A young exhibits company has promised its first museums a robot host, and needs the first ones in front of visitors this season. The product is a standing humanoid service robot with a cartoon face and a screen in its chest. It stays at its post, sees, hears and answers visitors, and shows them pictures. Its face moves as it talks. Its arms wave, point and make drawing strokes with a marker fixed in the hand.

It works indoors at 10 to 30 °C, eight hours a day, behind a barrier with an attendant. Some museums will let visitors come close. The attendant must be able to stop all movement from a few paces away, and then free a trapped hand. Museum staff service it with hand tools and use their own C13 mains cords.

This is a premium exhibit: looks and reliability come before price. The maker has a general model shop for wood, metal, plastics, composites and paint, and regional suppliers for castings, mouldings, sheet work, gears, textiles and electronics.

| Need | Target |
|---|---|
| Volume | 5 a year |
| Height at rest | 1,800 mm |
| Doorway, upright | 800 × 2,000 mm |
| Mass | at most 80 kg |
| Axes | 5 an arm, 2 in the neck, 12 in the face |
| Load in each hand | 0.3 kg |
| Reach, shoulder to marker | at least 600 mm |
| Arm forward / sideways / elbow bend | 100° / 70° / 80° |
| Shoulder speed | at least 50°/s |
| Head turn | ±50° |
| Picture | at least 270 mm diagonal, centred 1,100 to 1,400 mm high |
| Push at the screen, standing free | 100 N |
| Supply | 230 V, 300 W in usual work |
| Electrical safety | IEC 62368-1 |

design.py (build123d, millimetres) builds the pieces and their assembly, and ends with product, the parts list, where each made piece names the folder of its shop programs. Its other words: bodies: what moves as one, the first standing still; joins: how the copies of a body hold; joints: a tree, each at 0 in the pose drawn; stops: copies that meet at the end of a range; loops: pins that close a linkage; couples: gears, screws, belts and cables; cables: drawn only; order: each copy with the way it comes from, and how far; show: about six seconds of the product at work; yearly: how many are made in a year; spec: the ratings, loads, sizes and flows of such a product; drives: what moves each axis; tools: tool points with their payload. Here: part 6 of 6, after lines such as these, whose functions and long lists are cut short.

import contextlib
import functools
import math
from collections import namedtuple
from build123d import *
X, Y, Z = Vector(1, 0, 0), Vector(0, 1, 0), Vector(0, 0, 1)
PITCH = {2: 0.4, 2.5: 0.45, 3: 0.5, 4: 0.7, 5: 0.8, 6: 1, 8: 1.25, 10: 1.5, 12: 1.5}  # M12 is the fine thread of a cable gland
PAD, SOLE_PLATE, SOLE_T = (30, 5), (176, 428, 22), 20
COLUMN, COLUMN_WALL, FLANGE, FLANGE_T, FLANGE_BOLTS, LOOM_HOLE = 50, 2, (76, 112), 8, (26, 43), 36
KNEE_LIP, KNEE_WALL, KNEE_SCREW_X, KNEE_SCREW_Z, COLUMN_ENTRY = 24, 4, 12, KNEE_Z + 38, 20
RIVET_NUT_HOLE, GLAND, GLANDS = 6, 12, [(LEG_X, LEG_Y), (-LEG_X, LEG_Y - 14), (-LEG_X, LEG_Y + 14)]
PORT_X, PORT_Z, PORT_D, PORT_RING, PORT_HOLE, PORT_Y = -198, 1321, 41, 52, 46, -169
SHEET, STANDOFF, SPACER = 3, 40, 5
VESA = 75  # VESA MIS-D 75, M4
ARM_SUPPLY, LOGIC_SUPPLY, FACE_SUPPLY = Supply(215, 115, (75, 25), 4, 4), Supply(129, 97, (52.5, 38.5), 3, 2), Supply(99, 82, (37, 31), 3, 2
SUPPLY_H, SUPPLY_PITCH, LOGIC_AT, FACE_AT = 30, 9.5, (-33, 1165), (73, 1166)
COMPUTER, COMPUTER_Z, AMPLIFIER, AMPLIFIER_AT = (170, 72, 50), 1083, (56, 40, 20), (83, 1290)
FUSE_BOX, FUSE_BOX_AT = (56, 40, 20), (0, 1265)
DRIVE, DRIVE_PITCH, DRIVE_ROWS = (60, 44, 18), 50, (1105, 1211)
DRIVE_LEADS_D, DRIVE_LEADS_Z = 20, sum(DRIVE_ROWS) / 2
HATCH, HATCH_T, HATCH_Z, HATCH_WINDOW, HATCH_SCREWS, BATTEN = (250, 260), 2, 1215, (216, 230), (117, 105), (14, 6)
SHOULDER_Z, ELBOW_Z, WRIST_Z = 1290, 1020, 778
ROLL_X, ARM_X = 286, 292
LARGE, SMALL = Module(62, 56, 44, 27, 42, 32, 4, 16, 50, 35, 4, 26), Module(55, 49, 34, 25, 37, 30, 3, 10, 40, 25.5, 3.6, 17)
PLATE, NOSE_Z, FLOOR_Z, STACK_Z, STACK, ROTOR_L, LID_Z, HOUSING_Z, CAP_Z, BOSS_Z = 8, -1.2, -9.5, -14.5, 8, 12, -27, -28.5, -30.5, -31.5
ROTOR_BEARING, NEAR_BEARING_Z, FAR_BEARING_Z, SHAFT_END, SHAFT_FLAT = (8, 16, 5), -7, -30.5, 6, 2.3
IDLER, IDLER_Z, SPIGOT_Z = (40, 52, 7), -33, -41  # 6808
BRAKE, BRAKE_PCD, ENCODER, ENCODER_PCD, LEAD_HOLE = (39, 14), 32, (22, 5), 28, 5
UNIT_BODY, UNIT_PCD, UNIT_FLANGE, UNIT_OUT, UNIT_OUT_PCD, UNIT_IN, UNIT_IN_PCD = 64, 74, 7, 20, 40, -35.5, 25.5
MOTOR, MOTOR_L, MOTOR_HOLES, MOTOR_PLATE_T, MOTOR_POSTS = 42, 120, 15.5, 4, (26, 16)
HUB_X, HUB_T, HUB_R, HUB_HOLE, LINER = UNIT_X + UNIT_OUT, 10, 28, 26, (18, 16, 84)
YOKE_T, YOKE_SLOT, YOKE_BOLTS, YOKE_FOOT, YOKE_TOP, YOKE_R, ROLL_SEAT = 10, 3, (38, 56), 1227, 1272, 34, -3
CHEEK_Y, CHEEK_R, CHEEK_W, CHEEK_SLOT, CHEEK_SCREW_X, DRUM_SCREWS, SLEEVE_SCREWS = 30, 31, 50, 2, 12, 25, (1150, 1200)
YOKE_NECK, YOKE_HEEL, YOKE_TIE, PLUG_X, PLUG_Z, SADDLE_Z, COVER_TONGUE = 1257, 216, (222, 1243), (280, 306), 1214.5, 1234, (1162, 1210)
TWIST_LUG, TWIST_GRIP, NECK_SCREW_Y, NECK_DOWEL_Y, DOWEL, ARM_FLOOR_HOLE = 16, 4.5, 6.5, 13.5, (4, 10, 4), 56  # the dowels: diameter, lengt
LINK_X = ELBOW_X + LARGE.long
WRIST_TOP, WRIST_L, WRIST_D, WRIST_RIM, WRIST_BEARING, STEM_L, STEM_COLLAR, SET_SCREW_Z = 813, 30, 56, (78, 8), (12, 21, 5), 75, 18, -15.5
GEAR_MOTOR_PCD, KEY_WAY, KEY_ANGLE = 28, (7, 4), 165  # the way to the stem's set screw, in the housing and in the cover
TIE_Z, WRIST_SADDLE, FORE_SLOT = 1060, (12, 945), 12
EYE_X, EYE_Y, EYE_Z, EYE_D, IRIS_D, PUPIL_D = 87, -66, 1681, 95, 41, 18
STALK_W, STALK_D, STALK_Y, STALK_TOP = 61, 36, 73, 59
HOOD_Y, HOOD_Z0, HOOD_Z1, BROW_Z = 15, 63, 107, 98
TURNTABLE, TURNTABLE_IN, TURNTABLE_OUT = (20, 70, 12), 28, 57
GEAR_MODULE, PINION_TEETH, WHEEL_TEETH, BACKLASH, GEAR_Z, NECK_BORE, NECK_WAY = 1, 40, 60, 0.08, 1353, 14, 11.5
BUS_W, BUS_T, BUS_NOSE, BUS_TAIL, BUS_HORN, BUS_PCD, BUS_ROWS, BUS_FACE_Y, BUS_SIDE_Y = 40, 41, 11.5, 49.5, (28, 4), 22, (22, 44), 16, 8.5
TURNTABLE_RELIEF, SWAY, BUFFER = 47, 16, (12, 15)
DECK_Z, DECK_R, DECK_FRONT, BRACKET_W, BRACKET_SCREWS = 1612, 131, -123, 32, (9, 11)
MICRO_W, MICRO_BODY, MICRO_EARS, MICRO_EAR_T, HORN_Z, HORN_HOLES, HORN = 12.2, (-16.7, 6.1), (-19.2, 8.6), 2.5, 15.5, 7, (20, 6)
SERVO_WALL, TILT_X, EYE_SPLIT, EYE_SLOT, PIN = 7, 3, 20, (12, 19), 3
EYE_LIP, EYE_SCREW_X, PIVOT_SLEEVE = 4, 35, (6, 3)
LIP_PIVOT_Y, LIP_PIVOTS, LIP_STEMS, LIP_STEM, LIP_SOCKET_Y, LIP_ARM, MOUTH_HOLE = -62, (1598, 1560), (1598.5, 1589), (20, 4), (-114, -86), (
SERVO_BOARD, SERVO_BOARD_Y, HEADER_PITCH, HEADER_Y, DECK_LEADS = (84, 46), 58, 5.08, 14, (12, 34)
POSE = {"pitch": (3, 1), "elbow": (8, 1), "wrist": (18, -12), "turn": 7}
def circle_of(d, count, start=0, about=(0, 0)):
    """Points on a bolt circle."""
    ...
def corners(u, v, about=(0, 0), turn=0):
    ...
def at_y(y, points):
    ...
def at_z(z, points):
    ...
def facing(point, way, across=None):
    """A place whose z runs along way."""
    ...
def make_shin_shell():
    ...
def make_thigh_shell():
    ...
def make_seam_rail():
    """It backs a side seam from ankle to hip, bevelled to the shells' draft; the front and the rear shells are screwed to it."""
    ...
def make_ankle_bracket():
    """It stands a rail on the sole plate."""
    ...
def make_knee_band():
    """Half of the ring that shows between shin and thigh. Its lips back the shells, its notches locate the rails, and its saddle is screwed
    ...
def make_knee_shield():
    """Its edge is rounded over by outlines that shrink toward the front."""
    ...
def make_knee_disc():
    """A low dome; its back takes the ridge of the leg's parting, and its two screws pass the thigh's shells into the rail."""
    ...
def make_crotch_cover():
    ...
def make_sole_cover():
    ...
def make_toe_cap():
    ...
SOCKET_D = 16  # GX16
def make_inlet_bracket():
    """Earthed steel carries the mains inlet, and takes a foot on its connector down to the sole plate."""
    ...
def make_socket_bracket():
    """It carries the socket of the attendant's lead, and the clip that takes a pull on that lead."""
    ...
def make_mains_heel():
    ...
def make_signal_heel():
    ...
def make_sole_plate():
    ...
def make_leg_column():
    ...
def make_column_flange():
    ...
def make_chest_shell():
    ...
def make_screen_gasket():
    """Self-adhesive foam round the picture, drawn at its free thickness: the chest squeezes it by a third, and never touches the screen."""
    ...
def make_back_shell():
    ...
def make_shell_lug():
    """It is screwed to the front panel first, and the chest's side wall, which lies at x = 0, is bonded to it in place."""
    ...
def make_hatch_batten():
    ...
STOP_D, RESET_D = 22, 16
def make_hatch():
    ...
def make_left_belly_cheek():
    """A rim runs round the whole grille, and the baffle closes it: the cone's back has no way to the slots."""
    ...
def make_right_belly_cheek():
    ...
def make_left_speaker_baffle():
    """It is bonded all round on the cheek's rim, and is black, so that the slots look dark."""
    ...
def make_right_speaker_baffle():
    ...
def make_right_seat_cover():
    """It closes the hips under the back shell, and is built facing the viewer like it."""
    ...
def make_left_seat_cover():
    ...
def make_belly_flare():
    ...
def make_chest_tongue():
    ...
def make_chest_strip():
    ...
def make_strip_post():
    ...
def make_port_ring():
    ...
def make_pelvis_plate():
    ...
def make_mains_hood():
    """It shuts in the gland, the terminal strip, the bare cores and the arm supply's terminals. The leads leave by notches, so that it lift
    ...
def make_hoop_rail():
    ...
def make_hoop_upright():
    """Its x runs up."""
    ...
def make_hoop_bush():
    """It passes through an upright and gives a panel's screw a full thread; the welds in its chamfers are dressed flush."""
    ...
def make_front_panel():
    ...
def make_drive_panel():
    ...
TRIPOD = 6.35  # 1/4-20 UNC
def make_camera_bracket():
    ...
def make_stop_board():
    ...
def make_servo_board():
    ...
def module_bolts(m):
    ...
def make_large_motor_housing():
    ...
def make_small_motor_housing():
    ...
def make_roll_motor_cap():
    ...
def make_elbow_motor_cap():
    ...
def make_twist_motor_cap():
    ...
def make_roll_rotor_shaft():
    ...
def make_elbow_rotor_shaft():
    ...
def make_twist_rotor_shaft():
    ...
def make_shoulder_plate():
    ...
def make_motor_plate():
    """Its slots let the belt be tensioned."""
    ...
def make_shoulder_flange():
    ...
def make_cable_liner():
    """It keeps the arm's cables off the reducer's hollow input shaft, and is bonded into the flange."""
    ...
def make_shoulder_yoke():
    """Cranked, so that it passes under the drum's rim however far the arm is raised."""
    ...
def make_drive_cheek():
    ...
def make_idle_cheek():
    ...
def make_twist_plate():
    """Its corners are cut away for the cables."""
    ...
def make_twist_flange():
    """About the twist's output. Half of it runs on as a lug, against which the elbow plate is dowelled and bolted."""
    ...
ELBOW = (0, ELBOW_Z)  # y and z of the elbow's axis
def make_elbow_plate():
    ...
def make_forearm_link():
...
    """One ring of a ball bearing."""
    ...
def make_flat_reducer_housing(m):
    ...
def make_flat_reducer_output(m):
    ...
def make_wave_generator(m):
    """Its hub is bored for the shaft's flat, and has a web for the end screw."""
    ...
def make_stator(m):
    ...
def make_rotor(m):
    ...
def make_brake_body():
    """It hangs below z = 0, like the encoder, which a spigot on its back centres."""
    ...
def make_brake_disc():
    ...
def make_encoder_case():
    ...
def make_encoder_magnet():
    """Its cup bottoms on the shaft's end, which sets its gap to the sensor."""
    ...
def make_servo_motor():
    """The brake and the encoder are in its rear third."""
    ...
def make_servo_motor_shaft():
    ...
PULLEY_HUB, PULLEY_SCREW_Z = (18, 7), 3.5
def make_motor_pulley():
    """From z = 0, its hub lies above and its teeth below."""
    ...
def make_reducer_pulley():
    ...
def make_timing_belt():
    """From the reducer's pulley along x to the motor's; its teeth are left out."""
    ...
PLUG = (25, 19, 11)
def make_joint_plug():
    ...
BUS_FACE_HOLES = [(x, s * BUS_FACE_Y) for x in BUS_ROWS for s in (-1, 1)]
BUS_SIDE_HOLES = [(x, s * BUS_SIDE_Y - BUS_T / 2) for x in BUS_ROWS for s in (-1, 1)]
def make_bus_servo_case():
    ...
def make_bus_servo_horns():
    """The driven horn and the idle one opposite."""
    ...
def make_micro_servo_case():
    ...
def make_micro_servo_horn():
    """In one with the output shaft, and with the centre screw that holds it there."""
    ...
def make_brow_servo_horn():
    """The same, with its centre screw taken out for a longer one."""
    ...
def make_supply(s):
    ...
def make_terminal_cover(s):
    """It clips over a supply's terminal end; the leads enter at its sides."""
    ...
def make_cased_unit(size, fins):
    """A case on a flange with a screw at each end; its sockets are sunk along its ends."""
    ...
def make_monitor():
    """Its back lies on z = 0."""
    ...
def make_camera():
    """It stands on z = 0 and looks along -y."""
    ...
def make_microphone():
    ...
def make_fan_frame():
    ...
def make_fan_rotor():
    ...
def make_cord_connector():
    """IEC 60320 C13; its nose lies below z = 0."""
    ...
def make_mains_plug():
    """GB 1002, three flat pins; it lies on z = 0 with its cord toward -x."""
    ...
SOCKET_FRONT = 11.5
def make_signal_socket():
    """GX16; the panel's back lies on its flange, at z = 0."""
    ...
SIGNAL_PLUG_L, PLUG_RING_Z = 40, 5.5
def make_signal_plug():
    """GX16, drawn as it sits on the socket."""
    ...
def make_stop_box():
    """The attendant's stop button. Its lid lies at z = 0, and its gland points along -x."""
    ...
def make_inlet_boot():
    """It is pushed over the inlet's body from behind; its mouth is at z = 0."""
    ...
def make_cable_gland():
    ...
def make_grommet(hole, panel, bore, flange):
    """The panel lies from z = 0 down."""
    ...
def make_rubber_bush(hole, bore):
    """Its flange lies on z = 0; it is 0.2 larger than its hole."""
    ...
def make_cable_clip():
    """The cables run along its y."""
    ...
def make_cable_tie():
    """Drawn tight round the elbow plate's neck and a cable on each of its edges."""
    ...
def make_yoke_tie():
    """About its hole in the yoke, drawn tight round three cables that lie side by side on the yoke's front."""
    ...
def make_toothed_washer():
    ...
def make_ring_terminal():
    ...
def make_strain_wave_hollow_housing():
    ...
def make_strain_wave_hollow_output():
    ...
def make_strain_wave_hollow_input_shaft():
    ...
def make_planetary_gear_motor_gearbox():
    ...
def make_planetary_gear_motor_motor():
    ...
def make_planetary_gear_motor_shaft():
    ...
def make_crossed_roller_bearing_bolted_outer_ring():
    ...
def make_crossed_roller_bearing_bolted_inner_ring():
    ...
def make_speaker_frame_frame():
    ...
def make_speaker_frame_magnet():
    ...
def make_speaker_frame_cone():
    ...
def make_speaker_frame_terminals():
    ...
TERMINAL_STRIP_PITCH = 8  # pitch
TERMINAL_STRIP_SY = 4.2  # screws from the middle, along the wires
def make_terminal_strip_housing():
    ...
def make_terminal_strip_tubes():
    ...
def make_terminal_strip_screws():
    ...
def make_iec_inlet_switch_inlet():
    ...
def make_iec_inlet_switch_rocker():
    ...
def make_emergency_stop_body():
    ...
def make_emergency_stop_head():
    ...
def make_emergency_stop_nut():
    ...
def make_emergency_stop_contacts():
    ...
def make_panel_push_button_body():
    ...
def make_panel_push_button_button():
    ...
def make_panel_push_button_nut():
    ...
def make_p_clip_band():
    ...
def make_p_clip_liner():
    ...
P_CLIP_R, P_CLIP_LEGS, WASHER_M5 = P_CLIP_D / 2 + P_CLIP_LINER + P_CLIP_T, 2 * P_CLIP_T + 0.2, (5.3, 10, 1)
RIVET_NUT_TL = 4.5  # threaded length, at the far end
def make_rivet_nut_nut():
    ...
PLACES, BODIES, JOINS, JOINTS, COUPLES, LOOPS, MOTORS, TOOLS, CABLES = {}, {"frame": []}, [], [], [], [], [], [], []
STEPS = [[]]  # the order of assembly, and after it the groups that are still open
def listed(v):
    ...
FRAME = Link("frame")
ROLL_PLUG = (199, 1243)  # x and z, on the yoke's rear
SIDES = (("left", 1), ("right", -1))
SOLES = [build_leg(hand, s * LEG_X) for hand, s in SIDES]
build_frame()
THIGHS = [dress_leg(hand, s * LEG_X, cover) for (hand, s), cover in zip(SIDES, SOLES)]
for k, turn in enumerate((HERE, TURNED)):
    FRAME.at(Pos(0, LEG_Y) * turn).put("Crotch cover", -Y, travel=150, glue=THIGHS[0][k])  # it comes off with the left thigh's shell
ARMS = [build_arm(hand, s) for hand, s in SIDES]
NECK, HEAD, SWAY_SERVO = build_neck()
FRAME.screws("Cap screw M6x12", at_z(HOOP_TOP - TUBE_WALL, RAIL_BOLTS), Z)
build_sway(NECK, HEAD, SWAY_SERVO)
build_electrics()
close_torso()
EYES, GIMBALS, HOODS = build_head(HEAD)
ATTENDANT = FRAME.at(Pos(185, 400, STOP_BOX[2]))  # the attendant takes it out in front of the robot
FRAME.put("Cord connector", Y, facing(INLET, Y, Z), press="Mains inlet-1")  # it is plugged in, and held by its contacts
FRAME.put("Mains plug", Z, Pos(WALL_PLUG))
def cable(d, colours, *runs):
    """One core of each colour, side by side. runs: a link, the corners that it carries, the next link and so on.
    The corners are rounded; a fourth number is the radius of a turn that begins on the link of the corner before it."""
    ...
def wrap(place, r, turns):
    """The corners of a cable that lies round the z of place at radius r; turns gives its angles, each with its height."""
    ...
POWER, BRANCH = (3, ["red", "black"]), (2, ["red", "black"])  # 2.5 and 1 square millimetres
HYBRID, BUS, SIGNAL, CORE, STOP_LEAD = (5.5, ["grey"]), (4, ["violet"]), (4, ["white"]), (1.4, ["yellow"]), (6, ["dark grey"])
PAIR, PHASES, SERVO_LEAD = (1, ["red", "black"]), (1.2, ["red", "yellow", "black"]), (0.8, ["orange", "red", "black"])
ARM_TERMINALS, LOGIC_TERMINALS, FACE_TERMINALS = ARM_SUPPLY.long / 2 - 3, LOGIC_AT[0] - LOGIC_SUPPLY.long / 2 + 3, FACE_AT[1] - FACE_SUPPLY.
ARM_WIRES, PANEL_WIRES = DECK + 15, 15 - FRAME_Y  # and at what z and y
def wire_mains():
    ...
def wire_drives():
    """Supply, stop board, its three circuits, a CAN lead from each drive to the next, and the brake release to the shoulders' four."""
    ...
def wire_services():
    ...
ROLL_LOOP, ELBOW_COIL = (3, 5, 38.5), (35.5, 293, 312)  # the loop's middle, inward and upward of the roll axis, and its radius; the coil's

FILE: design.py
def wire_arm(s, posed, base, shoulder, upper, elbow, fore):
    """Four hybrid cables pass the hollow reducer. Three of them are tied flat on the yoke, where they pass the guard's slot, and run over the top of the roll reducer, in a loop that slackens as the arm rises.
    Below their plugs, the elbow's and the wrist's bow out for the twist; the wrist's crosses the elbow in a coil round its reducer, which opens as the elbow bends."""
    def from_drive(column, row, y, z):
        x, way, lane = s * column * DRIVE_PITCH, 1 - 2 * row, 59 + 7 * row
        level = DRIVE_LEADS_Z - way * 3
        return [FRAME, (x, 102.5, DRIVE_ROWS[row] + way * DRIVE[0] / 2), (x, 102.5, level), (x, lane, level), (s * (14 + 22 * column - 8 * row), lane, 1226), (s * 52 + y, 22 + 3 * s * y, SHOULDER_Z + 3 * z), (s * 76, s * y, SHOULDER_Z + z),
                shoulder, (HUB_X, y, SHOULDER_Z + z)]

    def over_roll(lane, k, z0, turn_x):
        """The k-th from the bottom of the tie; it comes out of the liner at z0."""
        (inward, upward, r), y, z, rise_x = ROLL_LOOP, -(YOKE_T + HYBRID[0]) / 2, YOKE_TIE[1] + 4.5 + 5.8 * k, 250 - 5 * k
        return [(turn_x, y, SHOULDER_Z + z0), (turn_x, y, z), (rise_x, y, z), upper, *wrap(facing((ROLL_X - inward, lane, SHOULDER_Z + upward), -Y), r, [(180, 2 * (y - lane)), (60, 0), (0, 0)])]

    f, wall, (twist_x, plug_x), down_x = -s, CHEEK_Y - 4.5, PLUG_X, ROLL_X - ROLL_LOOP[0] + ROLL_LOOP[2]
    top, bottom = PLUG_Z + PLUG[0] / 2, PLUG_Z - PLUG[0] / 2
    cable(*HYBRID, FRAME, (0, 102.5, DRIVE_LEADS_Z + s * 23), (0, 102.5, DRIVE_LEADS_Z + s * 3), (0, 66 - 3 * s, DRIVE_LEADS_Z + s * 3), (0, 66 - 3 * s - 8, 1118), base, (37, 29.6, 1118), (37, 29.6, 1162))
    cable(*HYBRID, *from_drive(1, 0, 3.9, 1.8), (ROLL_PLUG[0], 5, SHOULDER_Z + 1.8), (ROLL_PLUG[0], 11, ROLL_PLUG[1] + PLUG[0] / 2))
    cable(*HYBRID, *from_drive(1, 1, -1.8, 3.9), *over_roll(-15, 2, 3.9, 205), (down_x, -15, 1265, 35), (twist_x, -wall, 1252), (twist_x, -wall, top))
    cable(*HYBRID, *from_drive(2, 0, -3.9, -1.8), *over_roll(-21, 1, -1.8, 201), (down_x, -21, 1278), (plug_x, -wall, 1250), (plug_x, -wall, top))
    cable(*HYBRID, *from_drive(2, 1, 1.8, -3.9), *over_roll(-9, 0, -3.9, 197), (down_x, -9, 1281), (down_x - 2, 11, 1263), (plug_x, wall, 1249), (plug_x, wall, top))
    r, x0, x1 = ELBOW_COIL
    angles = [*range(40, -321, -60), *[posed - 440 - 66 * k for k in range(6)]]
    coil = wrap(facing((0, *ELBOW), f * X, f * Y), r, [(a, f * (x0 + (x1 - x0) * (40 - a) / 810)) for a in angles])
    saddle = (LINK_X - 4.5, f * WRIST_SADDLE[0])
    for edge, level in ((f, 1172), (-f, 1166)):
        lead = [upper, (plug_x, -edge * wall, bottom), (plug_x, -edge * wall, level), (269, edge * 24.5, level), (269, edge * 24.5, 1116), (271, edge * 36.5, 1098), elbow, (286, edge * 21, 1081, 19)]
        end = [(286, 21 * f, 1051), *coil[:6], elbow.at(body=fore.body), *coil[6:], fore, (saddle[0], 16.7 * f, 987.7), (*saddle, 960), (*saddle, 938)] if edge == f else [(286, 21 * edge, 1056)]
        cable(*HYBRID, *lead, *end)
    cable(*PHASES, shoulder, (208.5, 8.5, 1247.5), (232, 8.5, 1247.5), (246, 10, 1267), (264.3, 10, 1277.5))
    cable(*PAIR, shoulder, (208.5, 8, 1250.5), (230, 8, 1251), (250, 44, 1269), (269, 45, 1280))
    cable(*PAIR, shoulder, (208.5, 8, 1253.5), (228, 8, 1254), (248, 52, 1268), (270, 55, 1274), (276.5, 55, 1284.5))
    cable(*PHASES, upper, (282, -17.3, 1138), (276.5, -27, 1138), (276.5, -27, 1180), (twist_x, -wall, 1192), (twist_x, -wall, bottom))
    cable(*PAIR, upper, (286.5, -9.5, 1159.5), (283, -16, 1159.5), (285, -23, 1180), (285, -23, bottom))
    cable(*PHASES, elbow, (277, 21.7 * s, 1032.5), (277, 34 * s, 1039.5), (281, 33 * s, 1050), (286, 22 * s, 1049), (286, 21 * s, 1056))
    cable(*PAIR, elbow, (256, 0, 1031), (257, 0, 1050), (264, 6 * s, 1056), (280, 19 * s, 1053), (285, 20 * s, 1052), (285, 20 * s, 1056))
    cable(*PHASES, fore, (*saddle, 938), (*saddle, 932), (305, 4 * f, 934), (ARM_X, -7, 938), (ARM_X, -7, 926))


def wire_head():
    """The neck's loom rises through the hollow post, near its axis, and passes behind the sway servo."""
    loom = lambda x, y: [(x, y, 1348), NECK, (x, y, 1442), (x, 36, 1462), (x, 36, 1500), HEAD, (x, 32, 1532), (x, 32, 1568)]
    cable(*BRANCH, FRAME, (58, PANEL_WIRES, FACE_TERMINALS), (58, PANEL_WIRES, 1101), (50, -40, 1110), (50, -25, 1250), (-2.5, -2, 1315), *loom(-2.5, -2), (-20, 30, 1574), (-26, 12, 1578), (-26, 14, 1603), (-26, 36, 1603))
    cable(*SIGNAL, FRAME, (-85, -96, 1085), (-125, -96, 1085), (-108, -98, 1295), (-90, -98, 1305), (-85, -50, 1305), (2.5, -12, 1305), (2.5, -2, 1330), *loom(2.5, -2), (27, 46, 1578), (27, 46, 1601))
    cable(*BUS, FRAME, (85, -96, 1100), (160, -96, 1105), (175, -79, 1160), (175, -79, 1380), (130, -10, 1380), (99.5, -10, 1380))
    cable(*BUS, FRAME, (99.5, 10, 1380), (122, 10, 1380), (118, 10, 1332), (0, 2.5, 1330), (0, 2.5, 1348), NECK, (0, 2.5, 1440), (0, 12, 1452), (0, 12, 1460.5))
    header = lambda k: [(k * HEADER_PITCH, y, z) for y, z in ((56, 1584), (SERVO_BOARD_Y + HEADER_Y, 1584), (SERVO_BOARD_Y + HEADER_Y, 1600))]
    for (hand, s, eye), gimbal, hood in zip(EYES, GIMBALS, HOODS):
        x, under = s * EYE_X, DECK_Z - EYE_Z
        cable(*SERVO_LEAD, HEAD, (x, -49.3, 1597), (x, -38, 1597), *header(s * 1.5))
        cable(*SERVO_LEAD, gimbal, (-9, 0, -16.7), (-9, 0, -26), (-8, 8, -31), (0, 6.6, -38), (0, 6.6, -50.5), eye, (0, 34, -54), (0, 34, under - 8), HEAD, *header(s * 2.5))
        cable(*SERVO_LEAD, eye, (-s * 12, STALK_Y, -16.7), (-s * 12, STALK_Y, -40), (-s * 2, STALK_Y, -55), (-s * 2, STALK_Y, under - 8), HEAD, *header(s * 3.5))
        cable(*SERVO_LEAD, eye, (-s * 5.9, STALK_Y, 72), (-s * 12, STALK_Y, 72), (-s * 12, STALK_Y + 2, 45), (s * 2, STALK_Y + 2, 25), (s * 2, STALK_Y + 2, under - 8), HEAD, *header(s * 4.5))
        cable(*SERVO_LEAD, hood, (-s * 16.7, 39, BROW_Z), (-s * 23, 39, BROW_Z), (-s * 18, 62, 78), eye, (-s * 15, 71, 70), (-s * 15, 71, 45), (s * 2, STALK_Y - 2, 25), (s * 2, STALK_Y - 2, under - 8), HEAD, *header(s * 5.5))
    for k, z in enumerate(LIP_PIVOTS):
        cable(*SERVO_LEAD, HEAD, (-29, -78.7, z), (-29, -87, z), (-42, -87, z), (-42, 10, 1580 + 8 * (1 - k)), *header(k - 0.5))


wire_mains()
wire_drives()
wire_services()
for (_, sign), bent, links in zip(SIDES, POSE["elbow"], ARMS):
    wire_arm(sign, bent, *links)
wire_head()


def copies(name, piece):
    return [place * piece for place in PLACES[name]]


if __name__ == "__main__":
    assembly = Compound(children=[
        *copies("Sole plate", make_sole_plate()),  # Sole plate
        *copies("Rubber foot", make_rubber_foot()),  # Rubber foot
        *copies("Sole cover", make_sole_cover()),  # Sole cover
        *copies("Leg column", make_leg_column()),  # Leg column
        *copies("Column flange", make_column_flange()),  # Column flange
        *copies("Rivet nut", make_rivet_nut_nut()),  # Rivet nut
        *copies("Column grommet", make_grommet(COLUMN_ENTRY, COLUMN_WALL, 15, 25)),  # Column grommet
        *copies("Pelvis plate", make_pelvis_plate()),  # Pelvis plate
        *copies("Arm supply", make_supply(ARM_SUPPLY)),  # Arm supply
        *copies("Terminal strip", make_terminal_strip_housing()),  # Terminal strip
        *copies("Terminal tubes", make_terminal_strip_tubes()),  # Terminal tubes
        *copies("Terminal screws", make_terminal_strip_screws()),  # Terminal screws
        *copies("Cable gland", make_cable_gland()),  # Cable gland
        *copies("Mains hood", make_mains_hood()),  # Mains hood
        *copies("Toothed washer", make_toothed_washer()),  # Toothed washer
        *copies("Earth terminal", make_ring_terminal()),  # Earth terminal
        *copies("Hoop rail", make_hoop_rail()),  # Hoop rail
        *copies("Hoop upright", make_hoop_upright()),  # Hoop upright
        *copies("Hoop bush", make_hoop_bush()),  # Hoop bush
        *copies("Knee band", make_knee_band()),  # Knee band

        *copies("Seam rail", make_seam_rail()),  # Seam rail
        *copies("Ankle bracket", make_ankle_bracket()),  # Ankle bracket
        *copies("Shin shell", make_shin_shell()),  # Shin shell
        *copies("Thigh shell", make_thigh_shell()),  # Thigh shell
        *copies("Knee shield", make_knee_shield()),  # Knee shield
        *copies("Knee disc", make_knee_disc()),  # Knee disc
        *copies("Toe cap", make_toe_cap()),  # Toe cap
        *copies("Inlet bracket", make_inlet_bracket()),  # Inlet bracket
        *copies("Inlet boot", make_inlet_boot()),  # Inlet boot
        *copies("Mains heel", make_mains_heel()),  # Mains heel
        *copies("Mains inlet", make_iec_inlet_switch_inlet()),  # Mains inlet
        *copies("Mains rocker", make_iec_inlet_switch_rocker()),  # Mains rocker
        *copies("Signal heel", make_signal_heel()),  # Signal heel
        *copies("Socket bracket", make_socket_bracket()),  # Socket bracket
        *copies("Lead clip band", make_p_clip_band()),  # Lead clip band
        *copies("Lead clip liner", make_p_clip_liner()),  # Lead clip liner
        *copies("Washer M5", make_ring(*WASHER_M5)),  # Washer M5
        *copies("Signal socket", make_signal_socket()),  # Signal socket
        *copies("Socket nut", make_nut(SOCKET_D, 18, 2)),  # Socket nut
        *copies("Signal plug", make_signal_plug()),  # Signal plug
        *copies("Crotch cover", make_crotch_cover()),  # Crotch cover
        *copies("Shoulder plate", make_shoulder_plate()),  # Shoulder plate
        *copies("Hollow reducer input", make_strain_wave_hollow_input_shaft()),  # Hollow reducer input
        *copies("Hollow reducer output", make_strain_wave_hollow_output()),  # Hollow reducer output
        *copies("Hollow reducer housing", make_strain_wave_hollow_housing()),  # Hollow reducer housing
        *copies("Shoulder guard", make_shoulder_guard()),  # Shoulder guard
        *copies("Guard tongue", make_guard_tongue()),  # Guard tongue
        *copies("Reducer pulley", make_reducer_pulley()),  # Reducer pulley
        *copies("Motor plate", make_motor_plate()),  # Motor plate
        *copies("Servo motor", make_servo_motor()),  # Servo motor
        *copies("Servo motor shaft", make_servo_motor_shaft()),  # Servo motor shaft
        *copies("Motor pulley", make_motor_pulley()),  # Motor pulley
        *copies("Timing belt", make_timing_belt()),  # Timing belt
        *copies("Shoulder flange", make_shoulder_flange()),  # Shoulder flange
        *copies("Cable liner", make_cable_liner()),  # Cable liner
        *copies("Shoulder yoke", make_shoulder_yoke()),  # Shoulder yoke
        *copies("Joint plug", make_joint_plug()),  # Joint plug
        *copies("Cable clip", make_cable_clip()),  # Cable clip
        *copies("Cable tie", make_cable_tie()),  # Cable tie
        *copies("Yoke tie", make_yoke_tie()),  # Yoke tie
        *copies("Large motor housing", make_large_motor_housing()),  # Large motor housing
        *copies("Lead bush", make_rubber_bush(LEAD_HOLE, 4.2)),  # Lead bush
        *copies("Outer ring 688", make_race(ROTOR_BEARING, True)),  # Outer ring 688
        *copies("Inner ring 688", make_race(ROTOR_BEARING, False)),  # Inner ring 688
        *copies("Large stator", make_stator(LARGE)),  # Large stator
        *copies("Roll rotor shaft", make_roll_rotor_shaft()),  # Roll rotor shaft
        *copies("Large rotor", make_rotor(LARGE)),  # Large rotor
        *copies("Roll motor cap", make_roll_motor_cap()),  # Roll motor cap
        *copies("Large wave generator", make_wave_generator(LARGE)),  # Large wave generator
        *copies("Large reducer output", make_flat_reducer_output(LARGE)),  # Large reducer output
        *copies("Large reducer housing", make_flat_reducer_housing(LARGE)),  # Large reducer housing
        *copies("Brake body", make_brake_body()),  # Brake body
        *copies("Brake disc", make_brake_disc()),  # Brake disc
        *copies("Encoder magnet", make_encoder_magnet()),  # Encoder magnet
        *copies("Encoder case", make_encoder_case()),  # Encoder case
        *copies("Drive cheek", make_drive_cheek()),  # Drive cheek
        *copies("Twist plate", make_twist_plate()),  # Twist plate
        *copies("Small motor housing", make_small_motor_housing()),  # Small motor housing
        *copies("Small stator", make_stator(SMALL)),  # Small stator
        *copies("Twist rotor shaft", make_twist_rotor_shaft()),  # Twist rotor shaft
        *copies("Small rotor", make_rotor(SMALL)),  # Small rotor
        *copies("Twist motor cap", make_twist_motor_cap()),  # Twist motor cap
        *copies("Small wave generator", make_wave_generator(SMALL)),  # Small wave generator
        *copies("Small reducer output", make_flat_reducer_output(SMALL)),  # Small reducer output
        *copies("Small reducer housing", make_flat_reducer_housing(SMALL)),  # Small reducer housing
        *copies("Idle cheek", make_idle_cheek()),  # Idle cheek
        *copies("Outer ring 6808", make_race(IDLER, True)),  # Outer ring 6808
        *copies("Inner ring 6808", make_race(IDLER, False)),  # Inner ring 6808
        *copies("Shoulder drum", make_shoulder_drum()),  # Shoulder drum
        *copies("Upper arm cover", make_upper_arm_cover()),  # Upper arm cover
        *copies("Upper arm lid", make_upper_arm_lid()),  # Upper arm lid
        *copies("Elbow plate", make_elbow_plate()),  # Elbow plate
        *copies("Twist flange", make_twist_flange()),  # Twist flange
        *copies("Pin 4x10", make_pin(*DOWEL[:2])),  # Pin 4x10
        *copies("Elbow rotor shaft", make_elbow_rotor_shaft()),  # Elbow rotor shaft
        *copies("Elbow motor cap", make_elbow_motor_cap()),  # Elbow motor cap
        *copies("Wrist housing", make_wrist_housing()),  # Wrist housing
        *copies("Outer ring 6801", make_race(WRIST_BEARING, True)),  # Outer ring 6801
        *copies("Inner ring 6801", make_race(WRIST_BEARING, False)),  # Inner ring 6801
        *copies("Gear motor can", make_planetary_gear_motor_motor()),  # Gear motor can
        *copies("Gear motor shaft", make_planetary_gear_motor_shaft()),  # Gear motor shaft
        *copies("Gear motor gearbox", make_planetary_gear_motor_gearbox()),  # Gear motor gearbox
        *copies("Wrist stem", make_wrist_stem()),  # Wrist stem
        *copies("Forearm link", make_forearm_link()),  # Forearm link
        *copies("Forearm cover", make_forearm_cover()),  # Forearm cover
        *copies("Inner elbow cup", make_inner_elbow_cup()),  # Inner elbow cup
        *copies("Outer elbow cup", make_outer_elbow_cup()),  # Outer elbow cup
        *copies("Left hand", make_left_hand()),  # Left hand
        *copies("Lock nut M4", make_lock_nut()),  # Lock nut M4
        *copies("Right hand", make_right_hand()),  # Right hand
        *copies("Neck plate", make_neck_plate()),  # Neck plate
        *copies("Turntable outer ring", make_crossed_roller_bearing_bolted_outer_ring()),  # Turntable outer ring
        *copies("Turntable inner ring", make_crossed_roller_bearing_bolted_inner_ring()),  # Turntable inner ring
        *copies("Neck wheel", make_neck_wheel()),  # Neck wheel
        *copies("Neck liner", make_neck_liner()),  # Neck liner
        *copies("Neck post", make_neck_post()),  # Neck post
        *copies("Neck bush", make_rubber_bush(NECK_BORE, NECK_WAY)),  # Neck bush
        *copies("Neck cheek", make_neck_cheek()),  # Neck cheek
        *copies("Bus servo case", make_bus_servo_case()),  # Bus servo case
        *copies("Bus servo horns", make_bus_servo_horns()),  # Bus servo horns
        *copies("Neck pinion", make_neck_pinion()),  # Neck pinion
        *copies("Head bracket", make_head_bracket()),  # Head bracket
        *copies("Head buffer", make_ring(4.2, *BUFFER)),  # Head buffer
        *copies("Front panel", make_front_panel()),  # Front panel
        *copies("Logic supply", make_supply(LOGIC_SUPPLY)),  # Logic supply
        *copies("Terminal cover", make_terminal_cover(LOGIC_SUPPLY)),  # Terminal cover
        *copies("Face supply", make_supply(FACE_SUPPLY)),  # Face supply
        *copies("Computer", make_cased_unit(COMPUTER, 8)),  # Computer
        *copies("Amplifier", make_cased_unit(AMPLIFIER, 4)),  # Amplifier
        *copies("Fuse box", make_cased_unit(FUSE_BOX, 4)),  # Fuse box
        *copies("Camera bracket", make_camera_bracket()),  # Camera bracket
        *copies("Camera", make_camera()),  # Camera
        *copies("Camera screw", make_cap_screw(TRIPOD, 9.5)),  # Camera screw
        *copies("Monitor", make_monitor()),  # Monitor
        *copies("Screen gasket", make_screen_gasket()),  # Screen gasket
        *copies("Drive panel", make_drive_panel()),  # Drive panel
        *copies("Panel grommet", make_grommet(DRIVE_LEADS_D, SHEET, 15, 25)),  # Panel grommet
        *copies("Servo drive", make_cased_unit(DRIVE, 4)),  # Servo drive
        *copies("Spacer", make_ring(3.2, 6, SPACER)),  # Spacer
        *copies("Stop board", make_stop_board()),  # Stop board
        *copies("Chest shell", make_chest_shell()),  # Chest shell
        *copies("Shell lug", make_shell_lug()),  # Shell lug
        *copies("Insert M4x8", make_insert()),  # Insert M4x8
        *copies("Large washer", make_ring(*LARGE_WASHER)),  # Large washer
        *copies("Left belly cheek", make_left_belly_cheek()),  # Left belly cheek
        *copies("Speaker frame", make_speaker_frame_frame()),  # Speaker frame
        *copies("Speaker magnet", make_speaker_frame_magnet()),  # Speaker magnet
        *copies("Speaker cone", make_speaker_frame_cone()),  # Speaker cone
        *copies("Speaker terminals", make_speaker_frame_terminals()),  # Speaker terminals
        *copies("Right belly cheek", make_right_belly_cheek()),  # Right belly cheek
        *copies("Left speaker baffle", make_left_speaker_baffle()),  # Left speaker baffle
        *copies("Right speaker baffle", make_right_speaker_baffle()),  # Right speaker baffle
        *copies("Belly flare", make_belly_flare()),  # Belly flare
        *copies("Chest tongue", make_chest_tongue()),  # Chest tongue
        *copies("Microphone", make_microphone()),  # Microphone
        *copies("Strip post", make_strip_post()),  # Strip post
        *copies("Chest strip", make_chest_strip()),  # Chest strip
        *copies("Port ring", make_port_ring()),  # Port ring
        *copies("Port window", make_ring(0, PORT_D, 2)),  # Port window
        *copies("Back shell", make_back_shell()),  # Back shell
        *copies("Hatch batten", make_hatch_batten()),  # Hatch batten
        *copies("Right seat cover", make_right_seat_cover()),  # Right seat cover
        *copies("Left seat cover", make_left_seat_cover()),  # Left seat cover
        *copies("Hatch", make_hatch()),  # Hatch
        *copies("Fan frame", make_fan_frame()),  # Fan frame
        *copies("Fan rotor", make_fan_rotor()),  # Fan rotor
        *copies("Stop button body", make_emergency_stop_body()),  # Stop button body
        *copies("Stop button head", make_emergency_stop_head()),  # Stop button head
        *copies("Stop button nut", make_emergency_stop_nut()),  # Stop button nut
        *copies("Stop button contacts", make_emergency_stop_contacts()),  # Stop button contacts
        *copies("Reset button body", make_panel_push_button_body()),  # Reset button body
        *copies("Reset button cap", make_panel_push_button_button()),  # Reset button cap
        *copies("Reset button nut", make_panel_push_button_nut()),  # Reset button nut
        *copies("Release button body", make_panel_push_button_body()),  # Release button body
        *copies("Release button cap", make_panel_push_button_button()),  # Release button cap
        *copies("Release button nut", make_panel_push_button_nut()),  # Release button nut
        *copies("Nut M4", make_nut(4, 7, 3.2)),  # Nut M4
        *copies("Neck sleeve", make_neck_sleeve()),  # Neck sleeve
        *copies("Collar", make_collar()),  # Collar
        *copies("Face plate", make_face_plate()),  # Face plate
        *copies("Face grommet", make_grommet(DECK_LEADS[0], SHEET, 8, 16)),  # Face grommet
        *copies("Nose", make_nose()),  # Nose
        *copies("Micro servo case", make_micro_servo_case()),  # Micro servo case
        *copies("Micro servo horn", make_micro_servo_horn()),  # Micro servo horn
        *copies("Brow servo horn", make_brow_servo_horn()),  # Brow servo horn
        *copies("Board lid", make_board_lid()),  # Board lid
        *copies("Servo board", make_servo_board()),  # Servo board
        *copies("Lip bracket", make_lip_bracket()),  # Lip bracket
        *copies("Upper lip lever", make_upper_lip_lever()),  # Upper lip lever
        *copies("Lower lip lever", make_lower_lip_lever()),  # Lower lip lever
        *copies("Head bowl", make_head_bowl()),  # Head bowl
        *copies("Bowl lug", make_bowl_lug()),  # Bowl lug
        *copies("Upper lip", make_upper_lip()),  # Upper lip
        *copies("Lower lip", make_lower_lip()),  # Lower lip
        *copies("Eye gimbal", make_eye_gimbal()),  # Eye gimbal
        *copies("Eye back", make_eye_back()),  # Eye back
        *copies("Eyeball", make_eyeball()),  # Eyeball
        *copies("Iris", make_iris()),  # Iris
        *copies("Pupil", make_pupil()),  # Pupil
        *copies("Left eye stalk", make_left_eye_stalk()),  # Left eye stalk
        *copies("Left lid crank", make_left_lid_crank()),  # Left lid crank
        *copies("Left eyelid", make_left_eyelid()),  # Left eyelid
        *copies("Pin 3x10", make_pin(PIN, 10)),  # Pin 3x10
        *copies("Lid rod", make_lid_rod()),  # Lid rod
        *copies("Washer M2.5", make_ring(2.7, 6, 0.5)),  # Washer M2.5
        *copies("Left brow hood", make_left_brow_hood()),  # Left brow hood
        *copies("Left eyebrow", make_left_eyebrow()),  # Left eyebrow
        *copies("Pivot sleeve", make_ring(3.2, *PIVOT_SLEEVE)),  # Pivot sleeve
        *copies("Right eye stalk", make_right_eye_stalk()),  # Right eye stalk
        *copies("Right lid crank", make_right_lid_crank()),  # Right lid crank
        *copies("Right eyelid", make_right_eyelid()),  # Right eyelid
        *copies("Right brow hood", make_right_brow_hood()),  # Right brow hood
        *copies("Right eyebrow", make_right_eyebrow()),  # Right eyebrow
        *copies("Ear", make_ear()),  # Ear
        *copies("Cord connector", make_cord_connector()),  # Cord connector
        *copies("Mains plug", make_mains_plug()),  # Mains plug
        *copies("Stop box", make_stop_box()),  # Stop box
        *copies("Stop box head", make_emergency_stop_head()),  # Stop box head
        *copies("Button screw M3x6", make_button_screw(3, 6)),  # Button screw M3x6
        *copies("Button screw M3x8", make_button_screw(3, 8)),  # Button screw M3x8
        *copies("Button screw M3x10", make_button_screw(3, 10)),  # Button screw M3x10
        *copies("Button screw M3x35", make_button_screw(3, 35)),  # Button screw M3x35
        *copies("Button screw M4x8", make_button_screw(4, 8)),  # Button screw M4x8
        *copies("Button screw M4x10", make_button_screw(4, 10)),  # Button screw M4x10
        *copies("Button screw M4x12", make_button_screw(4, 12)),  # Button screw M4x12
        *copies("Button screw M4x16", make_button_screw(4, 16)),  # Button screw M4x16
        *copies("Cap screw M2x5", make_cap_screw(2, 5)),  # Cap screw M2x5
        *copies("Cap screw M2x6", make_cap_screw(2, 6)),  # Cap screw M2x6
        *copies("Cap screw M2x20", make_cap_screw(2, 20)),  # Cap screw M2x20
        *copies("Cap screw M2.5x6", make_cap_screw(2.5, 6)),  # Cap screw M2.5x6
        *copies("Cap screw M2.5x8", make_cap_screw(2.5, 8)),  # Cap screw M2.5x8
        *copies("Cap screw M2.5x12", make_cap_screw(2.5, 12)),  # Cap screw M2.5x12
        *copies("Cap screw M2.5x16", make_cap_screw(2.5, 16)),  # Cap screw M2.5x16
        *copies("Cap screw M2.5x20", make_cap_screw(2.5, 20)),  # Cap screw M2.5x20
        *copies("Cap screw M3x5", make_cap_screw(3, 5)),  # Cap screw M3x5
        *copies("Cap screw M3x8", make_cap_screw(3, 8)),  # Cap screw M3x8
        *copies("Cap screw M3x10", make_cap_screw(3, 10)),  # Cap screw M3x10
        *copies("Cap screw M3x12", make_cap_screw(3, 12)),  # Cap screw M3x12
        *copies("Cap screw M3x14", make_cap_screw(3, 14)),  # Cap screw M3x14
        *copies("Cap screw M3x16", make_cap_screw(3, 16)),  # Cap screw M3x16
        *copies("Cap screw M3x25", make_cap_screw(3, 25)),  # Cap screw M3x25
        *copies("Cap screw M3x30", make_cap_screw(3, 30)),  # Cap screw M3x30
        *copies("Cap screw M4x8", make_cap_screw(4, 8)),  # Cap screw M4x8
        *copies("Cap screw M4x10", make_cap_screw(4, 10)),  # Cap screw M4x10
        *copies("Cap screw M4x12", make_cap_screw(4, 12)),  # Cap screw M4x12
        *copies("Cap screw M4x14", make_cap_screw(4, 14)),  # Cap screw M4x14
        *copies("Cap screw M4x16", make_cap_screw(4, 16)),  # Cap screw M4x16
        *copies("Cap screw M4x20", make_cap_screw(4, 20)),  # Cap screw M4x20
        *copies("Cap screw M4x30", make_cap_screw(4, 30)),  # Cap screw M4x30
        *copies("Cap screw M5x8", make_cap_screw(5, 8)),  # Cap screw M5x8
        *copies("Cap screw M5x16", make_cap_screw(5, 16)),  # Cap screw M5x16
        *copies("Cap screw M6x12", make_cap_screw(6, 12)),  # Cap screw M6x12
        *copies("Cap screw M8x20", make_cap_screw(8, 20)),  # Cap screw M8x20
        *copies("Set screw M3x6", make_set_screw(3, 6)),  # Set screw M3x6
        *copies("Set screw M4x6", make_set_screw(4, 6)),  # Set screw M4x6
        *copies("Standoff M4x35", make_standoff(4, 35)),  # Standoff M4x35
        *copies("Standoff M4x40", make_standoff(4, 40)),  # Standoff M4x40
        *copies("Standoff M4x60", make_standoff(4, 60)),  # Standoff M4x60
        *copies("Sunk screw M3x8", make_sunk_screw(3, 8)),  # Sunk screw M3x8
        *copies("Sunk screw M3x16", make_sunk_screw(3, 16)),  # Sunk screw M3x16
        *copies("Tapping screw 2.2x6.5", make_tapping_screw(2.2, 6.5)),  # Tapping screw 2.2x6.5
        *copies("Tapping screw 1.7x8", make_tapping_screw(1.7, 8)),  # Tapping screw 1.7x8
        *copies("Tapping screw 2.2x9.5", make_tapping_screw(2.2, 9.5)),  # Tapping screw 2.2x9.5
        *copies("Tapping screw 2.9x6.5", make_tapping_screw(2.9, 6.5)),  # Tapping screw 2.9x6.5
        *copies("Tapping screw 2.9x9.5", make_tapping_screw(2.9, 9.5)),  # Tapping screw 2.9x9.5
        *copies("Tapping screw 3.5x13", make_tapping_screw(3.5, 13)),  # Tapping screw 3.5x13
        *copies("Tapping screw 4.8x13", make_tapping_screw(4.8, 13)),  # Tapping screw 4.8x13
    ])

SILVER, GOLD, BLUE, BLACK = "#b3b1a8 metallic paint", "#c9b999 metallic paint", "#123f9c metallic paint", "#101014 gloss paint"
ALLOY, SHEET_ALLOY, STEEL = "aluminium 6061-T6", "aluminium 5052-H32", "mild steel S235"
MADE = {
    ("ABS", SILVER): "Shin shell, Thigh shell",
    ("ABS V0", SILVER): "Chest shell, Back shell",  # with the metal hatch, the fire enclosure
    ("ABS V0", "dark grey plastic"): "Mains hood, Shell lug",
    ("foam", "black rubber"): "Screen gasket",
    ("ABS", GOLD): "Head bowl",
    ("ABS", BLACK): "Sole cover",
    ("resin", SILVER): "Knee shield, Crotch cover, Left belly cheek, Right belly cheek, Left seat cover, Right seat cover, Port ring, Strip post, Shoulder guard, Guard tongue, Shoulder drum, Upper arm cover, Upper arm lid, Inner elbow cup, Outer elbow cup, Forearm cover, Neck sleeve, Collar",
    ("resin", GOLD): "Left hand, Right hand, Nose, Left eyelid, Right eyelid, Left eye stalk, Right eye stalk, Left brow hood, Right brow hood",
    ("resin", BLUE): "Knee band, Knee disc, Belly flare, Chest tongue",
    ("resin", BLACK): "Toe cap, Mains heel, Signal heel, Left eyebrow, Right eyebrow, Pupil",
    ("resin", "#35b3bd gloss paint"): "Eyeball, Eye back",
    ("resin", "#0c2166 gloss paint"): "Iris",
    ("resin", "#c43a52 paint"): "Upper lip, Lower lip",
    ("resin", "#dcd8c2 paint"): "Ear",
    ("resin", "dark grey plastic"): "Bowl lug, Eye gimbal, Left lid crank, Right lid crank, Lip bracket, Upper lip lever, Lower lip lever",
    ("resin", "black plastic"): "Left speaker baffle, Right speaker baffle",
    ("acrylic", "white plastic"): "Chest strip",
    ("acetal (POM)", "black plastic"): "Lid rod, Neck liner",
    (STEEL, "black paint"): "Sole plate, Leg column, Column flange",
    (STEEL, "zinc steel"): "Inlet bracket, Socket bracket, Ankle bracket",
    ("steel C45", "steel"): "Roll rotor shaft, Elbow rotor shaft, Twist rotor shaft, Neck pinion",
    ("stainless steel 303", "stainless steel"): "Wrist stem",
    ("brass C360", "brass"): "Neck wheel",
    (ALLOY, "aluminium"): "Seam rail, Pelvis plate, Hoop rail, Hoop upright, Hoop bush, Hatch batten, Cable liner, Shoulder plate, Motor plate, Shoulder flange, Shoulder yoke, Drive cheek, Idle cheek, Twist plate, Twist flange, Elbow plate, Forearm link, Wrist housing, "
                          "Large motor housing, Small motor housing, Roll motor cap, Elbow motor cap, Twist motor cap, Neck plate, Neck post, Neck cheek, Front panel, Drive panel",
    (SHEET_ALLOY, "aluminium"): "Camera bracket, Head bracket",
    (SHEET_ALLOY, SILVER): "Hatch",
    (SHEET_ALLOY, GOLD): "Face plate, Board lid",
    ("FR4", "green"): "Stop board, Servo board",
}
PIECES = {name: {"folder": name.lower().replace(" ", "_"), "material": material, "finish": finish} for (material, finish), names in MADE.items() for name in names.split(", ")}
# Every screw in metal is set with medium thread locker.
STANDARDS = {"Cap screw": "ISO4762", "Button screw": "ISO7380", "Sunk screw": "ISO10642", "Set screw": "ISO4026", "Tapping screw": "TAPPING", "Nut": "ISO4032", "Lock nut": "ISO10511", "Washer": "ISO7089", "Pin": "ISO2338", "Insert": "INSERT"}
PIECES.update({name: {"bought": f"{STANDARDS[kind]} {size}"} for name in PLACES for kind, _, size in [name.rpartition(" ")] if kind in STANDARDS})
PIECES.update({f"{race} ring {size}": {"bought": f"BEARING {size}"} for race in ("Inner", "Outer") for size in ("688", "6801")})
PIECES["Sunk screw M3x8"]["finish"] = "stainless steel"
PIECES["Rubber foot"] = {"bought": f"FOOT {PAD[0]}x{PAD[1]}"}


def threads(d, points, way, depth, male=False, pitch=None):
    return [{"male": male, "d": d, "pitch": pitch or PITCH[d], "from": listed(p), "to": listed(Vector(p) + way * depth)} for p in points]


def bought(what, material, finish, *parts):
    """A unit as it is sold; each part is a name, its grams, and its threads or its own finish."""
    for name, grams, *more in parts:
        PIECES[name] = {"bought": what, "material": material, "finish": next((m for m in more if isinstance(m, str)), finish), "grams": grams, **{"threads": m for m in more if isinstance(m, list)}}


MIDDLE = [(0, 0, 0)]
CLAMPS = [(k * TERMINAL_STRIP_PITCH, s * TERMINAL_STRIP_SY, 4.8) for k in range(-2, 3) for s in (-1, 1)]
for d, long, grams in ((4, 35, 11), (4, 40, 13), (4, 60, 20)):
    bought(f"male-female hexagon standoff M{d} x {long} + {STUD}", "brass", "nickel", (f"Standoff M{d}x{long}", grams, threads(d, MIDDLE, -Z, STUD, True) + threads(d, [(0, 0, long)], -Z, STANDOFF_TAP)))
bought("aluminium round spacer M3 x 5, plain, outside 6", "aluminium", "aluminium", ("Spacer", 0.27))
bought("aluminium round spacer M3 x 3, plain, outside 6", "aluminium", "aluminium", ("Pivot sleeve", 0.16))
bought("blind rivet nut M4, reduced head, sheet 0.5-3, steel", "zinc steel", "zinc steel", ("Rivet nut", 1.1, threads(4, [(0, 0, -5.5)], -Z, RIVET_NUT_TL)))
bought("socket cap screw 1/4-20 UNC x 3/8", "steel", "blackened steel", ("Camera screw", 4, threads(TRIPOD, MIDDLE, -Z, 9.5, True, 1.27)))
bought("thin section ball bearing 6808, 40 x 52 x 7, shielded", "bearing steel", "ground steel", ("Inner ring 6808", 13), ("Outer ring 6808", 20))
bought("bolted crossed roller bearing 20 x 70 x 12, static 8.35 kN", "bearing steel", "ground steel", ("Turntable outer ring", 205), ("Turntable inner ring", 85, threads(3, at_z(0, circle_of(TURNTABLE_IN, 6)), Z, TURNTABLE[2])))
bought("strain wave reducer, hollow unit 17, 100 to 1, 24 N m, bore 19", "alloy steel", "grey steel", ("Hollow reducer housing", 680),
       ("Hollow reducer output", 200, threads(3, at_z(UNIT_OUT, circle_of(UNIT_OUT_PCD, 12)), -Z, 4.5)), ("Hollow reducer input", 120, threads(3, at_z(UNIT_IN, circle_of(UNIT_IN_PCD, 6)), Z, 4.5)))
for size, m, frame, torque, grams, motor in (("Large", LARGE, 17, 16, (280, 125, 55), (0.25, 83, 32.5)), ("Small", SMALL, 14, 5.4, (225, 90, 35), (0.1, 60, 22))):
    bought(f"strain wave reducer, flat unit {frame} with crossed roller bearing, 100 to 1, {torque} N m", "alloy steel", "grey steel", (f"{size} reducer housing", grams[0], threads(3, at_z(0, module_bolts(m)), Z, 7)),
           (f"{size} reducer output", grams[1], threads(m.out_thread, at_z(m.long, circle_of(m.out_pcd, 6)), -Z, 9)), (f"{size} wave generator", grams[2]))
    bought(f"frameless torque motor {m.stator} x {STACK}, bore {m.rotor}, {motor[0]} N m, run at 24 V", "steel", "copper", (f"{size} stator", motor[1]), (f"{size} rotor", motor[2], "nickel"))
bought("spring-applied slim brake 0.32 N m, 24 V 5 W, bore 6, 39 x 14", "steel", "blackened steel", ("Brake body", 95, threads(2, at_z(-BRAKE[1], circle_of(ENCODER_PCD, 2, 90)), Z, 5)), ("Brake disc", 12))
bought("magnetic kit encoder 22 mm, absolute, 14 bit, multi-turn with back-up from a cell, RS-485, 5 V", "PC", "black plastic", ("Encoder case", 3), ("Encoder magnet", 1, "nickel"))
bought("brushless servo motor 42 mm, 24 V 90 W, 0.22 N m, with absolute multi-turn encoder and spring-applied brake", "steel", "black paint", ("Servo motor", 784, threads(3, at_z(0, corners(MOTOR_HOLES, MOTOR_HOLES)), -Z, 6)), ("Servo motor shaft", 16, "steel"))
bought("timing pulley HTD 3M, 30 teeth, 9 wide, bore 8", "aluminium", "aluminium", ("Motor pulley", 22, threads(3, [(4, 0, PULLEY_SCREW_Z)], X, 5)))
bought("timing pulley HTD 3M, 45 teeth, 9 wide, bore 19, flange mounted", "aluminium", "aluminium", ("Reducer pulley", 32))
bought("timing belt HTD 318-3M-9", "rubber", "black rubber", ("Timing belt", 8))
bought("planetary gear motor 36 mm, 24 V, 60 rpm, 3 N m, absolute multi-turn encoder", "steel", "zinc steel", ("Gear motor can", 227), ("Gear motor gearbox", 181.7, threads(3, at_z(0, circle_of(GEAR_MOTOR_PCD, 4, 45)), -Z, 7)), ("Gear motor shaft", 11, "steel"))
bought("keyed plug and socket, 12 ways, 10 A, on an adhesive base", "PA6", "white plastic", ("Joint plug", 9))
bought("bus servo 40 x 61 x 41, 24 V, metal gears 200 to 1, 8.4 N m stall, RS-485", "aluminium", "black plastic",
       ("Bus servo case", 135, threads(2.5, at_z(0, BUS_FACE_HOLES), -Z, 5) + [t for s in (-1, 1) for t in threads(2.5, at_y(s * BUS_W / 2, BUS_SIDE_HOLES), -s * Y, 4)]),
       ("Bus servo horns", 18, "aluminium", threads(2.5, at_z(BUS_HORN[1], circle_of(BUS_PCD, 4)), -Z, 3.7) + threads(2.5, at_z(-BUS_T - BUS_HORN[1], circle_of(BUS_PCD, 4)), Z, 3.7)))
HORN_THREADS = threads(2, [(0, s * HORN_HOLES, HORN_Z) for s in (-1, 1)], -Z, 3.5)
bought("hobby servo micro 13 g, metal gears, 0.18 N m, 5 V, with metal horn", "PA6-GF30", "black plastic", ("Micro servo case", 12.7), ("Micro servo horn", 1.5, "aluminium", HORN_THREADS),
       ("Brow servo horn", 1.4, "aluminium", HORN_THREADS + threads(2, [(0, 0, HORN_Z)], -Z, SPLINE_TAP)))
for name, s, kind, grams in (("Arm", ARM_SUPPLY, "power supply 24 V 350 W, 14.6 A", 760), ("Logic", LOGIC_SUPPLY, "power supply 12 V 100 W, 8.5 A, with flame-retardant terminal cover", 340), ("Face", FACE_SUPPLY, "DC-DC converter 24 V to 5 V 50 W, 10 A", 230)):
    bought(f"enclosed {kind}, {s.long} x {s.wide} x {SUPPLY_H}", "aluminium", "aluminium", (f"{name} supply", grams, threads(s.thread, at_z(0, corners(*s.holes)), Z, s.depth + 0.5)))
bought(PIECES["Logic supply"]["bought"], "PC V0", "dark grey plastic", ("Terminal cover", 12))
bought("cased servo drive 24 V, 5 A, 10 A peak, CAN, with soft start, brake output and release input, a relay that shorts the windings without power, the encoder's cell and a loop-through", "aluminium", "dark grey paint", ("Servo drive", 70))
bought("cased fuse box 12 V, four ways with self-resetting fuses of 3, 2, 1.5 and 0.5 A", "aluminium", "black paint", ("Fuse box", 45))
bought("fanless box computer 12 V 25 W, with CAN, RS-485, I2C, VGA and sound", "aluminium", "dark grey paint", ("Computer", 850))
bought("cased stereo amplifier 12 V, 2 x 5 W", "aluminium", "black paint", ("Amplifier", 60))
bought("open-frame LCD monitor 12.1 inch, 4 to 3, 12 V 12 W, VESA 75", "steel", "#1a1d21 gloss paint", ("Monitor", 1500, threads(4, at_z(0, corners(VESA / 2, VESA / 2)), Z, 10)))
bought("USB box camera with lens, 5 V 2 W", "aluminium", "black plastic", ("Camera", 170, threads(TRIPOD, MIDDLE, Z, 9, pitch=1.27)))
bought("tinted glass window 41 x 2", "glass", "#24141f gloss paint", ("Port window", 6.5))
bought("electret microphone capsule 10 mm with mesh", "stainless steel", "steel", ("Microphone", 2))
bought("full-range loudspeaker 52 x 52 x 32, 8 ohm, 5 W", "zinc steel", "zinc steel", ("Speaker frame", 67), ("Speaker magnet", 37, "black ferrite"), ("Speaker cone", 1.4, "black paper"), ("Speaker terminals", 0.4, "tin"))
bought("axial fan 60 x 60 x 15, 12 V 1.5 W, 28 m3/h", "PBT-GF30", "black plastic", ("Fan frame", 24), ("Fan rotor", 17))
bought("IEC appliance inlet with switch and fuse, C14, 10 A, screwed", "PA6", "black plastic", ("Mains inlet", 28), ("Mains rocker", 1.5, "red plastic"))
bought("mains cord set, GB 1002 plug to C13, 3 x 1 mm2, 10 A", "PVC", "black plastic", ("Cord connector", 28), ("Mains plug", 30))
bought("GX16 panel socket with its nut, 8 pins, 5 A", "zinc", "nickel", ("Signal socket", 11.7, threads(SOCKET_D, MIDDLE, Z, SOCKET_FRONT, True, 1)), ("Socket nut", 1.4, threads(SOCKET_D, MIDDLE, Z, 2, pitch=1)))
bought("GX aviation plug GX16-8, 8 contacts", "zinc", "nickel", ("Signal plug", 23.7, threads(SOCKET_D, [(0, 0, PLUG_RING_Z)], Z, 6.2, pitch=1)))
bought("P-clip 6 mm, band 12 wide, rubber-lined steel, M5", "zinc steel", "zinc steel", ("Lead clip band", 4.4))
bought(PIECES["Lead clip band"]["bought"], "rubber", "black rubber", ("Lead clip liner", 0.7))

bought("cable gland M12 x 1.5, cable 3.5 to 7 mm, nylon", "PA6", "light grey plastic", ("Cable gland", 4, threads(GLAND, MIDDLE, -Z, 7, True)))
for name, cap in (("Reset button", "stainless steel"), ("Release button", "yellow plastic")):
    bought(f"panel push button 16 mm, momentary, flush, 3 A, {cap} cap", "stainless steel", "stainless steel", (f"{name} body", 13.7, threads(RESET_D, MIDDLE, -Z, 15, True, 1)), (f"{name} cap", 2.3, cap),
           (f"{name} nut", 2.4, threads(RESET_D, [(0, 0, -HATCH_T)], -Z, 3, pitch=1)))
bought("emergency stop button 22 mm, 40 mm head, twist release, 2 NC", "PA6", "black plastic", ("Stop button body", 14, threads(STOP_D, MIDDLE, -Z, 13, True, 1.5)), ("Stop button head", 14, "red plastic"),
       ("Stop button nut", 4, threads(STOP_D, [(0, 0, -HATCH_T)], -Z, 6, pitch=1.5)), ("Stop button contacts", 28, "grey plastic"))
bought("hand-held emergency stop box, 40 mm head, twist release, 2 NC, with service socket", "PC-ABS", "yellow plastic", ("Stop box", 150), ("Stop box head", 14, "red plastic"))
bought("insulating boot for a switched IEC inlet, flame retardant", "PVC", "black rubber", ("Inlet boot", 9))
bought("terminal strip, 5 poles, 2.5 mm2, 450 V, 24 A", "PA6", "white plastic", ("Terminal strip", 4.4), ("Terminal tubes", 4.8, "brass", threads(2.5, CLAMPS, Z, 0.6)), ("Terminal screws", 1.9, "zinc steel", threads(2.5, CLAMPS, Z, 5, True)))
for name, hole, bore, wall, grams in (("Column", COLUMN_ENTRY, 15, COLUMN_WALL, 1.99), ("Panel", DRIVE_LEADS_D, 15, SHEET, 2.17), ("Face", DECK_LEADS[0], 8, SHEET, 1.03)):
    bought(f"rubber grommet for a {hole} mm hole, {hole} x {bore}, {wall} mm panel", "rubber", "black rubber", (f"{name} grommet", grams))
bought("flanged rubber bush for a 5 hole, 6 long", "rubber", "black rubber", ("Lead bush", 0.1))
bought("flanged rubber bush for a 14 hole, 6 long", "rubber", "black rubber", ("Neck bush", 0.5))
bought("rubber buffer 12 x 15 on a steel sleeve, for M4", "rubber", "black rubber", ("Head buffer", 2.5))
bought("cable tie 2.5 x 100", "PA6", "white plastic", ("Yoke tie", 0.3))
bought("cable tie 2.5 x 140", "PA6", "white plastic", ("Cable tie", 0.4))
bought("adhesive cable saddle 18 x 12", "PA6", "white plastic", ("Cable clip", 0.6))
bought("large or penny washer ISO7093 M4, 12 x 1, zinc steel", "zinc steel", "zinc steel", ("Large washer", 0.8))
bought("toothed lock washer DIN 6798 A 4.3", "spring steel", "zinc steel", ("Toothed washer", 0.13))
bought("ring terminal M4, 1.5 mm2", "copper", "tin", ("Earth terminal", 1))
for name, material in (("Speaker magnet", "hard ferrite"), ("Speaker cone", "paper"), ("Speaker terminals", "brass"), ("Terminal tubes", "brass"), ("Terminal screws", "steel"), ("Micro servo horn", "aluminium"), ("Brow servo horn", "aluminium")):
    PIECES[name]["material"] = material
PIECES["Speaker cone"]["flexible"] = PIECES["Lead clip liner"]["flexible"] = True
for name in ("Left belly cheek", "Right belly cheek"):
    PIECES[name]["inside"] = "black paint"


def both(**moves):
    return {f"{hand} {joint.replace('_', ' ')}": value for joint, value in moves.items() for hand, s in SIDES}


product = {
    "name": "Museum humanoid with a chest screen",
    "yearly": 5,
    "pieces": PIECES,
    "bodies": BODIES,
    "joins": JOINS,
    "joints": JOINTS,
    "stops": [{"joint": "head sway", "at": s * SWAY, "between": ["Head buffer-1", f"Neck cheek-{k}"]} for k, s in ((1, 1), (2, -1))],
    "couples": COUPLES,
    "loops": LOOPS,
    "drives": MOTORS,
    "tools": TOOLS,
    # Mains, 230 V, slow 6.3 A fuse and two-pole switch in the inlet: up the left leg, through a gland to the terminal strip and the arm supply, all under the hood, and in a sheath on to the logic supply.
    #   Earth goes to a stud on the inlet's bracket, and with the mains to both supplies and to a stud on the pelvis plate; a second stud there earths the hatch.
    # 24 V, 14.6 A, arm supply: to the stop board, and through its two force-guided relays in series to three circuits, each fused at 6 A: left arm, right arm, and neck with face. The computer holds their sum under 14.6 A.
    #   Each of the ten drives (5 A, 10 A peak), on CAN, feeds one joint by one 5.5 mm hybrid cable and a 10 A plug: three phases of 0.34 mm2, a brake pair, and screened pairs for the encoder's data, 5 V and cell.
    #   The encoders are absolute over all turns, also without power, so no joint is homed: the zeros are taught once.
    #   Each drive stops, and backs off, when its current shows 8 N m more than the arm's own weight asks: some 120 N at a shoulder's rim. Over 60 degrees of roll, where the drum's cap dips under the rim, it runs at 10 degrees a second.
    #   Without 24 V the shoulders' brakes close, and each drive's relay shorts its motor, so that twist, elbow and wrist sink slowly against their reducers. The head leans on its buffers.
    #   After a stop, the yellow button on the hatch feeds the four brakes from ahead of the relays, fused at 1.5 A, for as long as it is held: the arms then move by hand against their shorted motors.
    #   The stop button on the hatch and the attendant's, through the right heel, break the relays' coils and so cut all 24 drives. The reset button latches them again, through their break contacts: not if one has welded.
    # 12 V, 8.5 A, logic supply: through the fuse box to computer (3 A), monitor (2 A), amplifier with speakers (1.5 A) and two fans (0.5 A). The neck servos are on RS-485, the camera on USB, the microphone on the computer's input.
    # 5 V, 10 A, face supply, from the switched 24 V: up the neck in a pair of 1 mm2 to the servo board, on I2C from the computer, which steers the twelve face servos and feeds each through a self-resetting fuse of 0.75 A.
    # A cable of several cores is drawn as one, and ends at its unit's terminal block
    "cables": CABLES,
    "order": STEPS[0],
    "show": [
        {"move": {"head turn": -35, **both(eye_pan=-20, brow_lift=13), "right pitch": 45, "right elbow": 70, "right wrist": 50}, "seconds": 1.3},
        {"move": {"right twist": 25, "right roll": 18, "right pitch": 60, "right elbow": 50, **both(eye_tilt=12, lid=25, brow_tilt=15)}, "seconds": 0.8},
        {"move": {"right twist": -15, "right roll": 5, "right pitch": 42, "right elbow": 78, "head sway": -10}, "seconds": 0.8},
        {"move": {"head turn": 20, "head sway": 10, **both(eye_pan=15, eye_tilt=0, lid=-8, brow_tilt=-15), "lower lip": 15, "upper lip": 4.5, "left pitch": 85, "left roll": 25, "left elbow": 70, "left wrist": -70}, "seconds": 1.3},
        {"move": {"left twist": 35, "lower lip": 3, "upper lip": 0, **both(lid=55)}, "seconds": 0.5},
        {"move": {"left twist": -30, "lower lip": 15, **both(lid=0)}, "seconds": 0.6},
        {"move": {**both(pitch=0, roll=0, twist=0, elbow=0, wrist=0, eye_pan=0, brow_lift=0, brow_tilt=0), "head turn": 0, "head sway": 0, "lower lip": 0}, "seconds": 1.4},
    ],
    "spec": {"grams": 73500, "size": [None, None, 1800], "volts": 230, "watts": 300},
}
